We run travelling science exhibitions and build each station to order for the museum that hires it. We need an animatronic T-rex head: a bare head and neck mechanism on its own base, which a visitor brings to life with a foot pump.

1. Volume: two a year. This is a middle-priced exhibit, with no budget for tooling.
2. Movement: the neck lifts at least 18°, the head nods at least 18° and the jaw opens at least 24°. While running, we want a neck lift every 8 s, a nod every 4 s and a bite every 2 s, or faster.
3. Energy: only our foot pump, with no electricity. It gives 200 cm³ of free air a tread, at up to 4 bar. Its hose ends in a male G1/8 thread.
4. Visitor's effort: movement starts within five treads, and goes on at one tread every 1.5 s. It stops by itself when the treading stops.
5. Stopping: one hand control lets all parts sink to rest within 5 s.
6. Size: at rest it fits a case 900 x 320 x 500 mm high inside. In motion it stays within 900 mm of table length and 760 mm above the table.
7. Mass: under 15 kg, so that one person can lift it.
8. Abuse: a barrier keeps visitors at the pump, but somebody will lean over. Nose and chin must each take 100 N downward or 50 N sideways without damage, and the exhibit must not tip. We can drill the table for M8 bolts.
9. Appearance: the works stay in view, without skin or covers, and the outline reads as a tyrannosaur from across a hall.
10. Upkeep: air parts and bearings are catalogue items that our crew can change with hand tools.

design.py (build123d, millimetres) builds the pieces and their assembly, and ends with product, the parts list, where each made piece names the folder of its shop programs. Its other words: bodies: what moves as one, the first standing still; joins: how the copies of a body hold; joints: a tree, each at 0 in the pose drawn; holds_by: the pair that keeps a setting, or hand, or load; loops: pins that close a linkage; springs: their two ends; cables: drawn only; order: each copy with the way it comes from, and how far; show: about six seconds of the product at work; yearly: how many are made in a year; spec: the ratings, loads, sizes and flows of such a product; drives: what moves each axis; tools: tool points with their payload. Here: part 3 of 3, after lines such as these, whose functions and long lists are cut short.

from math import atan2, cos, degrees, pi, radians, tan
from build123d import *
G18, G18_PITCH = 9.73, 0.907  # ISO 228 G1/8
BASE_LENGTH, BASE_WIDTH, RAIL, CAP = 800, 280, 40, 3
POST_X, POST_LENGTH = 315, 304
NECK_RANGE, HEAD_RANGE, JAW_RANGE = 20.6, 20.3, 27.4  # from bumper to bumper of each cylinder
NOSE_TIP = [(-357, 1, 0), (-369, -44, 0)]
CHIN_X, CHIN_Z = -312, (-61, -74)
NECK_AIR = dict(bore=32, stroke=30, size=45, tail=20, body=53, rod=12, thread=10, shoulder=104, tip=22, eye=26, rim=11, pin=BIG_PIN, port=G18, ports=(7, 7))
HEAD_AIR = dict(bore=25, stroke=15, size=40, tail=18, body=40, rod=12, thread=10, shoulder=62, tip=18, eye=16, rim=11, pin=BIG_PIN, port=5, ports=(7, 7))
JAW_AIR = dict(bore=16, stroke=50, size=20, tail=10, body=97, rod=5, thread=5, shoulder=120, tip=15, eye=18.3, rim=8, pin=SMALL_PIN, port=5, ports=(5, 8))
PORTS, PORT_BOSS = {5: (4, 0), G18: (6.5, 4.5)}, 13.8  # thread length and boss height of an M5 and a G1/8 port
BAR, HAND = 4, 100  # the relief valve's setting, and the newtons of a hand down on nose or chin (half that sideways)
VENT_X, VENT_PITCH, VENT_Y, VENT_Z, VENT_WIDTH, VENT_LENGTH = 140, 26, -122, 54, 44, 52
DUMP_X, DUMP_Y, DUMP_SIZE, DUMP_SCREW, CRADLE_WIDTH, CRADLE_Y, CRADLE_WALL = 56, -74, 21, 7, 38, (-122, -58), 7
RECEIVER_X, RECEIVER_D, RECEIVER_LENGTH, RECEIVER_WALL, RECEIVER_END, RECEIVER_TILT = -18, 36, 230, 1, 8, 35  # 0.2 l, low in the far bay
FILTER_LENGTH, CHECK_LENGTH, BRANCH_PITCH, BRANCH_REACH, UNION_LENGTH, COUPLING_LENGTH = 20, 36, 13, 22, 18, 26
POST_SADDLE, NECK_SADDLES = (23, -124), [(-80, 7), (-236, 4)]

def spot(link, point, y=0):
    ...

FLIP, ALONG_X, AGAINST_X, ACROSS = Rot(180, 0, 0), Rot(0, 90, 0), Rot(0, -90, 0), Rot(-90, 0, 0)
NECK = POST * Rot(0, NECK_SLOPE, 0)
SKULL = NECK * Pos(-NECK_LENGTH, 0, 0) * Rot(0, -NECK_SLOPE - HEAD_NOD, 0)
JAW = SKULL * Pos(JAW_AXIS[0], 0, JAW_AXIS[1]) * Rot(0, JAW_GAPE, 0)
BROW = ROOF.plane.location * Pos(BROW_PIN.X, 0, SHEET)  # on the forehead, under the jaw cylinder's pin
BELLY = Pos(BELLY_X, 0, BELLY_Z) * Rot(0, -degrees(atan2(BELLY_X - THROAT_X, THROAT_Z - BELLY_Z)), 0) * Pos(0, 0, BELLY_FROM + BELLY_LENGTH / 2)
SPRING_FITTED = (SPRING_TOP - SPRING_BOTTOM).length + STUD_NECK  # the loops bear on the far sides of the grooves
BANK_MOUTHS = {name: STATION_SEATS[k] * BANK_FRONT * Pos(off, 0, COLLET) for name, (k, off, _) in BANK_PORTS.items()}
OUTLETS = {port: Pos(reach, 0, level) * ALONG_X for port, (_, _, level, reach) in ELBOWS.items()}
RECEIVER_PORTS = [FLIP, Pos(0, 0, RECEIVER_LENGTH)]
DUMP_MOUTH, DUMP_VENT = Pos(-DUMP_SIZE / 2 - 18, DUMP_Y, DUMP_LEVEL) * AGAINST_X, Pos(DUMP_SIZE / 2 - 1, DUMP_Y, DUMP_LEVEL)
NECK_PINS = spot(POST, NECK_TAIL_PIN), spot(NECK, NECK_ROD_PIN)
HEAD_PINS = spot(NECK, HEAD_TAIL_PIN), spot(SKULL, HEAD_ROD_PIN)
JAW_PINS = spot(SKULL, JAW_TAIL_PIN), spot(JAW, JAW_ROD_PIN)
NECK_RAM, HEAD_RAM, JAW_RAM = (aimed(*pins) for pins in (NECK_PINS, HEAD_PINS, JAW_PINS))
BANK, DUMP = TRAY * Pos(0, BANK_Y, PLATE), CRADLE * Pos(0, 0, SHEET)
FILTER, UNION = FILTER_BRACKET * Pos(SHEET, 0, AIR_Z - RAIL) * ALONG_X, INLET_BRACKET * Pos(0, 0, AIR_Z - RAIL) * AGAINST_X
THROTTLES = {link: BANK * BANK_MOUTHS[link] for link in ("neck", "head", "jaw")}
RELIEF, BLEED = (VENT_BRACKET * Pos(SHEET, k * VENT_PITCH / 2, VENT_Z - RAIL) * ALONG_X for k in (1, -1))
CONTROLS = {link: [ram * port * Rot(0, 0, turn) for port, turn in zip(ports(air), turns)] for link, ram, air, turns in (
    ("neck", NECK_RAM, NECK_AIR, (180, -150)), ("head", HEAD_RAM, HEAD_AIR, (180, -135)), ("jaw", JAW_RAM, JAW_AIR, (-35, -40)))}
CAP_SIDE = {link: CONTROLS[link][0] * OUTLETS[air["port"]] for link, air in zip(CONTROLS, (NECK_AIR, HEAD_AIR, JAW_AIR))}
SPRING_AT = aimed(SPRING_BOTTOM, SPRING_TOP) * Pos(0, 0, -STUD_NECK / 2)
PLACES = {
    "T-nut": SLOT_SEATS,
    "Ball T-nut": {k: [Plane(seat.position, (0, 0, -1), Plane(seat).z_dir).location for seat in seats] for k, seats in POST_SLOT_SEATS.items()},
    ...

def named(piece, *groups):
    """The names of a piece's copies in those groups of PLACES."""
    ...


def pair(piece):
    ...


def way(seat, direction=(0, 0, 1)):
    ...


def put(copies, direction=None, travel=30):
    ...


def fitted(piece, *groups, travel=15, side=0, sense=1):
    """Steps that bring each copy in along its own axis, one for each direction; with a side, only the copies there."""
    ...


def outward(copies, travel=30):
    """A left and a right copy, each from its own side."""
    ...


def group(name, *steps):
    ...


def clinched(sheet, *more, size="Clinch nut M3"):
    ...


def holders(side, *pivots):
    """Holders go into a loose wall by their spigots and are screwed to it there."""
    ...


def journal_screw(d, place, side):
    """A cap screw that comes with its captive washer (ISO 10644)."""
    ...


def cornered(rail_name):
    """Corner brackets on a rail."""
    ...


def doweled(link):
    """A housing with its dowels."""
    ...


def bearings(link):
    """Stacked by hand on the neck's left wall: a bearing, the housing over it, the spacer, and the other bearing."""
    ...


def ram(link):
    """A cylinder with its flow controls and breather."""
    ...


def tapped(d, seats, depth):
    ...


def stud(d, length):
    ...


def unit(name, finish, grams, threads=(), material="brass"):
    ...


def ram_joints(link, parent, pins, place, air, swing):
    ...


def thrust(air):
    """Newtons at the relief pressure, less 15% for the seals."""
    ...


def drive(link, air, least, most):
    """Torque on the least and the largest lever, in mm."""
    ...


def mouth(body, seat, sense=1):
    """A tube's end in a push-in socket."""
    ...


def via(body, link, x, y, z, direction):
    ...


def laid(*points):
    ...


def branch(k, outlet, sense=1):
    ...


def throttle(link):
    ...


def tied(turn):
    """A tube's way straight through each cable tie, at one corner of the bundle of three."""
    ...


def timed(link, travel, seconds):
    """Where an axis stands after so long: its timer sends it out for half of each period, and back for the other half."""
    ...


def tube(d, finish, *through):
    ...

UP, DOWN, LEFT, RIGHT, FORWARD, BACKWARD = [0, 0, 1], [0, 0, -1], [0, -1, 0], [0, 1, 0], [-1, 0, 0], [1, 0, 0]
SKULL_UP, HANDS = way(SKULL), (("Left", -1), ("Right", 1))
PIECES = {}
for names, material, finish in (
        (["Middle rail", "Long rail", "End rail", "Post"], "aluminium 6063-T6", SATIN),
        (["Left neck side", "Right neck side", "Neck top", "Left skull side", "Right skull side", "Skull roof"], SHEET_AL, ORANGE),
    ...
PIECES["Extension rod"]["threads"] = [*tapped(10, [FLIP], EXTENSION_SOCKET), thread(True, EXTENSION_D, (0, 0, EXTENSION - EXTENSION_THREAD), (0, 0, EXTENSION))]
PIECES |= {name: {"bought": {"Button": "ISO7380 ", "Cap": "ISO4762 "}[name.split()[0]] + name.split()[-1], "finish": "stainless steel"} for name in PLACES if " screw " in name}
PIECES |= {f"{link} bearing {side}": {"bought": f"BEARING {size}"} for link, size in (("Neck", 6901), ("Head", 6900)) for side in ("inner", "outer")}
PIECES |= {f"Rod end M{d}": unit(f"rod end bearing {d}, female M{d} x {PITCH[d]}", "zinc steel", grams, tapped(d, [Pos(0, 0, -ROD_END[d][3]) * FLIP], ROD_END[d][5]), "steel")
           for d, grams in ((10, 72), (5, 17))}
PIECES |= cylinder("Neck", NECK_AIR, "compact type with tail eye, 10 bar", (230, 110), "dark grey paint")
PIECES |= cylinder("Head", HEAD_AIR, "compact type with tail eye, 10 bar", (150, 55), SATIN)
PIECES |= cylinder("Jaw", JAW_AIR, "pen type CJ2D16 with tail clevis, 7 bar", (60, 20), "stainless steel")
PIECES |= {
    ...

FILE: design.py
    "Check valve": unit("check valve G1/8, 10 bar", "nickel", 40, tapped(G18, [FLIP], 7.5) + tapped(G18, [Pos(0, 0, CHECK_LENGTH)], 9)),
    "Branch": unit("triple branch elbow G1/8 for 6 mm tubes, swivelling", "black plastic", 25, stud(G18, 8.5)),
    "Relief valve": unit("in-line relief valve set to 4 bar, 6 mm tube to G1/8", "nickel", 38, stud(G18, 8.5)),
    "Bleed valve": unit("in-line bleed restrictor 0.2 mm, 6 mm tube to G1/8", "nickel", 38, stud(G18, 8.5)),
    "Silencer": unit("sintered silencer, female G1/8", "bronze", 7, tapped(G18, [FLIP], 7.5)),
    "Dump valve": unit("quarter-turn hand valve with detent, 6 mm tube, 10 bar", "grey plastic", 20, material="PBT"),
    "Dump knob": unit("quarter-turn hand valve with detent, 6 mm tube, 10 bar", "black plastic", 4, material="acetal"),
    "Valve bank": unit("stacked air-logic valve bank, 2 to 8 bar: start valve (on at 3.2 bar, off at 2.7), three pulse timers 0.5 to 10 s, "
                       "two air-piloted 3/2 valves, one air-piloted 5/2 valve, exhaust block with silencer", "#d8d4c0 plastic", 300, material="PBT"),
    "Air receiver": unit("air receiver 0.2 l, G1/8 at both ends, 10 bar", "black paint", 110, tapped(G18, RECEIVER_PORTS, RECEIVER_END), "aluminium"),
    "Drain plug": unit("screw plug G1/8", "nickel", 6, stud(G18, 8.5)),
    "Lift throttle": unit("plug-in meter-in flow control for 4 mm tube", "#d8d4c0 plastic", 6, material="PBT"),
    "Cable tie": unit("cable tie 4.6 mm", "black plastic", 0.5, material="PA6"),
    "Flow control": unit("meter-out elbow flow control M5 for 4 mm tube", "nickel", 8, stud(5, PORTS[5][0])),
    "Neck flow control": unit("low meter-out elbow flow control G1/8 for 4 mm tube", "black plastic", 14, stud(G18, PORTS[G18][0])),
    "Sealing ring": unit("sealing ring DIN 7603 A 10 x 13.5 x 1", "copper", 0.5, material="copper"),
    "Tube saddle": unit("self-adhesive wire saddle 8 x 22", "black plastic", 1, material="PA6"),
    "Breather": unit("plug-in silencer for 4 mm socket", "white plastic", 1, material="HDPE")}

# Every screw on neck, skull and jaw and in a shaft's end goes in with medium-strength thread locker.
# Post, neck, skull and jaw are each stacked up on their left wall and closed by the right one, so that every pivot goes together along its own axis.
ORDER = [
    put("Middle rail-1"), put(named("T-nut", "middle", "foot", "anchor", "tray near", "receiver front", "receiver back"), BACKWARD, BASE_LENGTH),
    group("post", put("Post-1"), put(named("Ball T-nut", "post", "sides"), UP, POST_LENGTH + 20), fitted("End cap", "Post-1")),
    put("@post", UP), *fitted("Cap screw M5x50", "post", travel=60), *cornered("foot"), *fitted("Button screw M5x10", "post"), *cornered("middle"),
    *outward(pair("Anchor bracket")), *fitted("Button screw M5x8", "anchor"),
    put("Fitting bracket-3", RIGHT), *fitted("Washer M5", "receiver front"), *fitted("Button screw M5x8", "receiver front"),
    put("Branch-2", FORWARD, 15), put("Air receiver-1", BACKWARD, 10),
    group("drain", put("Fitting bracket-4"), put("Drain plug-1", BACKWARD, 15)),
    put("@drain", BACKWARD, 8), *fitted("Washer M5", "receiver back"), *fitted("Button screw M5x8", "receiver back"),
    group("near rail", put("Long rail-1"), put(named("T-nut", "near", "valves"), BACKWARD, BASE_LENGTH), cornered("near")),
    group("far rail", put("Long rail-2"), put(named("T-nut", "far", "tray far", "filter"), BACKWARD, BASE_LENGTH), cornered("far")),
    *[step for k, end, side, *more in ((1, "front", FORWARD), (2, "back", BACKWARD, "inlet")) for step in (
        group(f"{end} rail", put(f"End rail-{k}"), put(named("T-nut", end, *more), RIGHT, BASE_WIDTH), fitted("End cap", f"End rail-{k}")),
        put(f"@{end} rail", side), *([put("@near rail", LEFT), put("@far rail", RIGHT)] if k == 1 else []),
        *[{"put": [screw], "path": [[-40 * side[0], 0, 0], [0, 0, 60]]} for screw in named("Button screw M5x10", end)])],

    clinched("Manifold plate", size="Clinch nut M4"), clinched("Valve cradle"),
    put(["@Manifold plate"], UP), put(["@Valve cradle"], UP), put([*pair("Fitting bracket"), "Vent bracket-1"], UP),
    *fitted("Washer M5", "filter", "inlet", "valves"), *fitted("Button screw M5x8", "tray near", "tray far", "filter", "inlet", "valves"),
    put("Valve bank-1", UP), *fitted("Cap screw M4x22", "bank"), *fitted("Lift throttle", *THROTTLES),
    put(["Dump valve-1", "Dump knob-1"], UP), *fitted("Cap screw M3x25", "dump"),
    put("Inlet union-1", FORWARD, 15), put("Air filter-1", BACKWARD, 15), *fitted("Sealing ring", "brackets"),
    put("Pump coupling-1", BACKWARD, 15), put("Check valve-1", FORWARD, 15),
    put("Branch-1", FORWARD, 15), put(["Relief valve-1", "Bleed valve-1"], RIGHT, 15), put(pair("Silencer"), LEFT, 15),

    doweled("Neck"), doweled("Head"), clinched("Neck belly"),
    clinched("Left neck side", holders(-1, "head tail"), fitted("Tube saddle", "Left neck side")), clinched("Right neck side", holders(1, "head tail")),
    group("neck ram", ram("Neck"), put("Lock nut M10-1", way(NECK_RAM)), put("Rod end M10-1", way(NECK_RAM))),
    group("head ram", ram("Head"), put("Lock nut M10-3", way(HEAD_RAM)), put("Extension rod-1", way(HEAD_RAM)),
          put("Lock nut M10-2", way(HEAD_RAM)), put("Rod end M10-2", way(HEAD_RAM))),
    group("neck", put("@Left neck side"), bearings("Neck"), bearings("Head"),
          fitted("Button screw M3x8", "housings", side=-1), put(["Neck pin-1", "Head tail pin-1"], RIGHT),
          journal_screw(5, "neck rod", -1), fitted("Cap screw M6x12", "head tail", side=-1), put(["Neck rod sleeve-1", "Head tail sleeve-1"], RIGHT, 80),
          put("@neck ram", RIGHT, 70), put("@head ram", RIGHT, 70), put(["Neck rod sleeve-2", "Head tail sleeve-2"], RIGHT, 40),
          put("@Neck belly", way(NECK * BELLY, FORWARD)), fitted("Button screw M3x8", "belly", side=-1),
          put("@Right neck side", RIGHT), fitted("Button screw M3x8", "housings", "belly", side=1),
          journal_screw(5, "neck rod", 1), fitted("Cap screw M6x12", "head tail", side=1), put("Neck top-1", way(NECK)), fitted("Button screw M3x8", "neck top")),

    group("left post side", put("Left post side-1"), fitted("Tube saddle", "Left post side")), put("@left post side", LEFT), *fitted("Cap screw M5x8", "sides", side=-1),
    clinched("Post front"), put("@Post front", RIGHT), *fitted("Button screw M3x8", "front", side=-1),
    put(["Neck shaft-1", "Post pin-1"], RIGHT), *journal_screw(6, "neck axis", -1), *journal_screw(5, "neck tail", -1),
    put(["Neck collar-1", "Neck tail sleeve-1"], RIGHT, 95), put("@neck", RIGHT, 100), put(["Neck collar-2", "Neck tail sleeve-2"], RIGHT, 40),
    put("Right post side-1", RIGHT), *journal_screw(6, "neck axis", 1), *journal_screw(5, "neck tail", 1),
    *fitted("Cap screw M5x8", "sides", side=1), *fitted("Button screw M3x8", "front", side=1),

    clinched("Jaw bulkhead"), clinched("Keel plate"), *[group(f"{hand} jaw side", put(f"{hand} jaw side-1"), holders(s, "jaw rod")) for hand, s in HANDS],
    group("jaw ram", ram("Jaw"), put("Lock nut M5-1", way(JAW_RAM)), put("Rod end M5-1", way(JAW_RAM))),
    group("jaw", put("@Left jaw side"), put("@Jaw bulkhead", RIGHT), put("@Keel plate", RIGHT), fitted("Button screw M3x6", "keel", side=-1),
          fitted("Button screw M3x8", "step", side=-1), fitted("Button screw M3x8", "keel tab"), put(["Jaw barrel-1", "Spring bar-1", "Jaw pin-1"], RIGHT, 45),
          fitted("Button screw M3x8", "jaw barrel", side=-1), fitted("Button screw M4x10", "spring bar", side=-1), fitted("Cap screw M3x10", "jaw rod", side=-1),
          put("@jaw ram", RIGHT, 60), put("@Right jaw side", RIGHT, 45),
          fitted("Button screw M3x8", "jaw barrel", "step", side=1), fitted("Button screw M4x10", "spring bar", side=1), fitted("Cap screw M3x10", "jaw rod", side=1),
          fitted("Button screw M3x6", "keel", side=1), put("Chin plate-1", way(JAW, FORWARD)), fitted("Button screw M3x8", "chin"), outward(pair("Jaw bush"))),

    *[clinched(f"{hand} skull side", holders(s, "head axis", "head rod", "jaw axis")) for hand, s in HANDS],
    clinched("Skull bulkhead", put("Spring post-1", way(SKULL, FORWARD)), fitted("Button screw M4x10", "spring post")),
    group("half head", put("@Left skull side"), put("@Skull bulkhead", RIGHT), fitted("Button screw M3x6", "bulkhead", side=-1),
          {"put": ["@jaw"], "path": [[0, 1.5, 0], way(SKULL, (0, 0, -190))]}, put(["Head shaft-1", "Head rod pin-1", "Skull pin-1", "Snout tie-1"], RIGHT, 125),
          fitted("Cap screw M6x12", "head axis", "head rod", side=-1), fitted("Cap screw M5x12", "jaw axis", side=-1), fitted("Button screw M3x8", "snout tie", side=-1)),
    put("@half head", LEFT, 110), put("@Right skull side", RIGHT, 60), *fitted("Cap screw M6x12", "head axis", "head rod", side=1),
    *fitted("Cap screw M5x12", "jaw axis", side=1), *fitted("Button screw M3x6", "bulkhead", side=1), *fitted("Button screw M3x8", "snout tie", side=1),
    group("roof", put("Skull roof-1"), put("Brow bracket-1", way(SKULL * BROW)), fitted("Button screw M3x8", "brow")),
    put("@roof", SKULL_UP), put(["Left crest-1", "Right crest-1"], SKULL_UP), put("Nose plate-1", way(SKULL, FORWARD)), *fitted("Button screw M3x6", "roof", "crest", "nose"),
    put("Brow pin-1", LEFT, 40), put(pair("E-clip"), SKULL_UP), put("Jaw spring-1", way(SKULL, FORWARD), 15),
    {"put": pair("Cable tie"), "in_place": "tied"}]

product = {
    "name": "Animatronic T-rex head exhibit",
    "yearly": 2,
    "pieces": PIECES,
    "bodies": {
        "base": [],
        "neck": ["Left neck side-1", "Right neck side-1", "Neck top-1", "Neck belly-1",
                 *named("Clinch nut M3", "Left neck side", "Right neck side", "Neck belly"), *named("Button screw M3x8", "neck top", "belly"),
                 "Neck bearing housing-1", *pair("Neck bearing outer"), "Head bearing housing-1", *pair("Head bearing outer"), *named("Tube saddle", "Left neck side"),
                 "Neck pin-1", "Head tail pin-1", *named("Dowel", "Neck", "Head"), *pair("Neck rod sleeve"), *pair("Head tail sleeve"), *named("Shaft holder 10", "head tail"),
                 *named("Button screw M3x8", "housings", "head tail"), *named("Cap screw M6x12", "head tail"),
                 *named("Cap screw M5x12", "neck rod"), *named("Washer M5", "neck rod")],
        "skull": ["Left skull side-1", "Right skull side-1", "Skull roof-1", "Left crest-1", "Right crest-1", "Nose plate-1", "Skull bulkhead-1", "Brow bracket-1",
                  "Snout tie-1", "Brow pin-1", *pair("E-clip"), "Spring post-1", "Jaw spring-1", "Head shaft-1", "Head spacer-1", *pair("Head bearing inner"),
                  "Head rod pin-1", "Skull pin-1", *named("Shaft holder 10", "head axis"), *pair("Head rod holder"), *pair("Shaft holder 8"),
                  *named("Clinch nut M3", "Left skull side", "Right skull side", "Skull bulkhead"), *named("Button screw M3x6", "roof", "crest", "nose", "bulkhead"),
                  *named("Button screw M3x8", "head axis", "head rod", "jaw axis", "brow", "snout tie"), *named("Button screw M4x10", "spring post"),
                  *named("Cap screw M6x12", "head axis", "head rod"), *named("Cap screw M5x12", "jaw axis")],
        "jaw": ["Left jaw side-1", "Right jaw side-1", "Jaw bulkhead-1", "Keel plate-1", "Chin plate-1", "Jaw barrel-1", *pair("Jaw bush"), "Jaw pin-1", "Spring bar-1",
                *pair("Jaw rod holder"), *named("Clinch nut M3", "Jaw bulkhead", "Keel plate"),
                *named("Button screw M3x6", "keel"), *named("Button screw M3x8", "step", "keel tab", "chin", "jaw barrel", "jaw rod"),
                *named("Cap screw M3x10", "jaw rod"), *named("Button screw M4x10", "spring bar")],
        "neck cylinder": ["Neck cylinder-1", *pair("Neck flow control")],
        "neck rod": ["Neck piston rod-1", "Lock nut M10-1", "Rod end M10-1"],
        "head cylinder": ["Head cylinder-1", *named("Flow control", "head"), *named("Breather", "head")],
        "head rod": ["Head piston rod-1", "Lock nut M10-3", "Extension rod-1", "Lock nut M10-2", "Rod end M10-2"],
        "jaw cylinder": ["Jaw cylinder-1", *named("Flow control", "jaw"), *named("Breather", "jaw")],
        "jaw rod": ["Jaw piston rod-1", "Lock nut M5-1", "Rod end M5-1"],
        "dump knob": ["Dump knob-1"]},
    "joins": [
        *[[nut, f"{sheet}-1", "press"] for size in ("Clinch nut M3", "Clinch nut M4") for sheet in PLACES[size] for nut in named(size, sheet)],
        *[[cap, end, "press"] for end in PLACES["End cap"] for cap in named("End cap", end)],
        *[[f"Jaw bush-{k}", "Jaw barrel-1", "press"] for k in (1, 2)],
        *[[dowel, f"{link} bearing housing-1", "press"] for link in PLACES["Dowel"] for dowel in named("Dowel", link)],
        *[[clip, "Brow pin-1", "snap"] for clip in pair("E-clip")],
        *[[saddle, f"{sheet}-1", "glue"] for sheet in PLACES["Tube saddle"] for saddle in named("Tube saddle", sheet)],
        # The stem of a breather or throttle is held by the collet of a push-in socket
        *[[name, "Valve bank-1", "press"] for name in named("Lift throttle", *THROTTLES)],
        *[[*named("Breather", link), named("Flow control", link)[1], "press"] for link in PLACES["Breather"]]],
    # Each axis runs from bumper to bumper of its cylinder. Air drives the neck both ways; weight brings back the head, the spring the jaw.
    "joints": [
        {"name": "neck", "type": "hinge", "on": "base", "moves": "neck", "at": NECK.position, "axis": RIGHT, "range": [0, NECK_RANGE]},
        {"name": "head", "type": "hinge", "on": "neck", "moves": "skull", "at": SKULL.position, "axis": RIGHT, "range": [0, HEAD_RANGE]},
        {"name": "jaw", "type": "hinge", "on": "skull", "moves": "jaw", "at": JAW.position, "axis": LEFT, "range": [0, JAW_RANGE]},
        *ram_joints("neck", "base", NECK_PINS, NECK_RAM, NECK_AIR, [-0.6, 0]), *ram_joints("head", "neck", HEAD_PINS, HEAD_RAM, HEAD_AIR, [0, 7.9]),
        *ram_joints("jaw", "skull", JAW_PINS, JAW_RAM, JAW_AIR, [-6.8, 0]),
        {"name": "dump", "type": "hinge", "on": "base", "moves": "dump knob", "at": (DUMP * Pos(0, DUMP_Y, 0)).position, "axis": UP, "range": [0, 90],
         "holds_by": ["Dump valve-1", "Dump knob-1"]}],
    # Each rod end is a ball joint that only swings about its pin
    "loops": [{"between": [rod, link], "at": pins[1], "axis": RIGHT}
              for rod, link, pins in (("neck rod", "neck", NECK_PINS), ("head rod", "skull", HEAD_PINS), ("jaw rod", "jaw", JAW_PINS))],
    "springs": [{"copy": "Jaw spring-1", "from": ["jaw", SPRING_AT.position], "to": ["skull", (SPRING_AT * Pos(0, 0, SPRING_FITTED)).position]}],

    "drives": [drive("Neck", NECK_AIR, 82, 83.5), drive("Head", HEAD_AIR, 34, 50), drive("Jaw", JAW_AIR, 95.5, 111.5)],
    "tools": [{"on": "Nose plate-1", "at": spot(SKULL, NOSE_TIP[0]), "payload_kg": 0}],
    # No electrics, and no guards: the linkages pinch, and somebody who leans over the barrier can reach them until it carries its screen.
    # It stands on its own; the two M8 bolts that fix its anchors to the table against a side push are not drawn
    # One air rail, from the foot pump at up to 4 bar:
    # coupling - clear tube - filter - check valve - branch, which feeds the dump valve (orange), the relief valve (red) and the receiver (yellow).
    # The receiver feeds the valve bank (red) and the bleed valve (white), which lets it down some minutes after the last tread.
    # Four treads of 200 cm3 bring it to 3.2 bar, and the start valve opens. Each axis then runs to and fro on its own timer and valve:
    #   neck: 5/2 valve - lift throttle - cap port, and valve - rod port (both black); it needs 1.6 bar
    #   head: 3/2 valve - lift throttle - cap port (orange); it needs 1.7 bar
    #   jaw: 3/2 valve - lift throttle - cap port (pale); it needs 2.6 bar
    # A lift throttle meters the air in, and the control on each port meters it out; the rod sides of head and jaw breathe through silencers.
    # Cylinders, timers and bleed take 120 cm3 of free air a second, so a tread every 1.5 s keeps it going. Fittings seal on rings or sealant.
    # Under 2.7 bar the start valve shuts and vents the bank: the valves spring back, and the links sink to rest through their flow controls in about 2 s.
    # The dump valve is the stop: it empties the receiver, with the same result.
    "cables": [
        tube(6, "clear", mouth("base", UNION * Pos(0, 0, UNION_LENGTH)),
             *laid((294, 66, 56, (-1, 0.2, 0)), (269, 76, 77, UP), (293, 86, 98, (1, 0.3, 0)), (319, 96, 75, DOWN), (295, 106, 52, (-1, 0.3, -0.1)),
                   (175, 124, 47, FORWARD), (60, 121, 59, (-1, 0, 0.2))),
             mouth("base", FILTER * Pos(0, 0, FILTER_LENGTH), -1)),
        tube(6, "#d9550f plastic", branch(0, 2), *laid((-112, 66, 58, (-0.8, -1, -0.4)), (-141, 5, 45, LEFT)), *tied(120), mouth("base", DUMP * DUMP_MOUTH, -1)),
        tube(6, "#b8300f plastic", branch(0, 1), *laid((-102, 62, 60, (-0.8, -1, -0.3)), (-134, 5, 48, LEFT)), *tied(240),
             *laid((72, -14, 50, (1, 0.1, 0)), (VENT_X - VENT_PITCH / 2, -46, VENT_Z, LEFT)), mouth("base", RELIEF * Pos(0, 0, VENT_LENGTH), -1)),
        tube(6, "#e0b020 plastic", branch(0, 0), *laid((-92, 60, 64, (-0.8, -1, -0.2)), (-112, 22, 57, LEFT), (-84, -5, 64, BACKWARD)), branch(1, 2, -1)),
        tube(6, "#e8e0c8 plastic", branch(1, 1), *laid((-62, 2, 55, (-1, -0.5, 0)), (-95, -2, 53, FORWARD), (-119, -26, 54, LEFT)), *tied(0),
             *laid((72, -12, 57, (1, 0.1, 0)), (VENT_X + VENT_PITCH / 2, -50, VENT_Z, LEFT)), mouth("base", BLEED * Pos(0, 0, VENT_LENGTH), -1)),
        tube(6, "#b8300f plastic", branch(1, 0), *laid((0, -2, 58, (1, -0.1, -0.1)), (78, 2, 51, BACKWARD)), mouth("base", BANK * BANK_MOUTHS["supply"], -1)),
        tube(4, "black plastic", throttle("neck"), *laid((244, -12, 60, (0.8, -0.3, 0.7)), (266, -3, 100, UP)), mouth("neck cylinder", CAP_SIDE["neck"], -1)),
        tube(4, "black plastic", mouth("base", BANK * BANK_MOUTHS["neck down"]), *laid((223, 4, 51, LEFT), (238, -18, 61, (0.8, -0.3, 0.7)), (264, -12, 100, UP)),
             via("neck cylinder", NECK_RAM, -35, -14, 15, UP), mouth("neck cylinder", CONTROLS["neck"][1] * OUTLETS[G18], -1)),
        tube(4, "#d9550f plastic", throttle("head"),
             *laid((204, -17, 54, (1, -0.4, 0.3)), (232, -27, 72, (1, 0, 1)), (260, -28, 135, (0.15, 0, 1)),
                   (268, -28, 210, UP), (264, -22, 272, (-0.2, 0.1, 1)), (242, -19, 303, (-1, 0, 0.5))),
             via("neck", NECK, -44, -19, -16, (-1, 0, 1.1)), via("neck", NECK, NECK_SADDLES[0][0], -19, NECK_SADDLES[0][1], FORWARD),
             mouth("head cylinder", CAP_SIDE["head"], -1)),
        tube(4, "#e8e0c8 plastic", throttle("jaw"),
             *laid((168, -20, 51, (1, -0.4, 0)), (222, -33, 66, (1, 0, 0.9)), (258, -34, 135, (0.15, 0, 1)),
                   (268, -34, 210, UP), (264, -28, 272, (-0.2, 0.1, 1)), (242, -25, 303, (-1, 0, 0.5))),
             via("neck", NECK, -44, -25, -16, (-1, 0, 1.1)), via("neck", NECK, NECK_SADDLES[0][0], -25, NECK_SADDLES[0][1], FORWARD),
             via("neck", NECK, -160, -25, 10, FORWARD), via("neck", NECK, NECK_SADDLES[1][0], -25, NECK_SADDLES[1][1], (-1, 0, -0.5)),
             via("neck", NECK, -282, -25, -31, (-1, 0, -0.2)), via("skull", SKULL, -50, -26, -16, (-1, 0, 0.3)), via("skull", SKULL, -92, -28, -8, FORWARD),
             mouth("jaw cylinder", CAP_SIDE["jaw"], -1))],
    "order": ORDER,
    "show": [{"move": {link: timed(link, travel, k) for link, travel in (("neck", NECK_RANGE), ("head", HEAD_RANGE), ("jaw", JAW_RANGE))}, "seconds": 1}
             for k in range(1, 9)],
    "spec": {
        "size": [BASE_LENGTH, BASE_WIDTH, 450],
        "grams": 12000,  # an estimate
        # The loads worked against: the weight on neck and head, and on the jaw its spring less its weight.
        "work": [{"drive": f"{link} stroke", "by": "fluid", "out": link, "travel": travel, "newtons": load, "rated": round(thrust(air))}
                 for link, air, travel, load in (("neck", NECK_AIR, NECK_RANGE, 9000), ("head", HEAD_AIR, HEAD_RANGE, 2400), ("jaw", JAW_AIR, JAW_RANGE, 4200))],
        "mates": [["Pump coupling-1", "G1/8"]],
        "loads": [{"in": "Air receiver-1", "bar": BAR},
                  *[{"on": copy, "newtons": newtons, "way": direction, "at": list(point)}
                    for copy, point in (("Nose plate-1", spot(SKULL, NOSE_TIP[0])), ("Chin plate-1", spot(JAW, (CHIN_X, sum(CHIN_Z) / 2))))
                    for newtons, direction in ((HAND, DOWN), (HAND / 2, RIGHT))]],
        "flows": [{"of": "air", "bar": BAR, "in": list(branch(1, 2)[1]), "out": list(branch(1, 0)[1]), "bore": 3},
                  {"of": "air", "bar": BAR, "in": list(mouth("base", DUMP * DUMP_MOUTH)[1]), "out": list((DUMP * DUMP_VENT).position),
                   "open": {"dump": 90}, "shut": {"dump": 0}, "bore": 3}]},
}
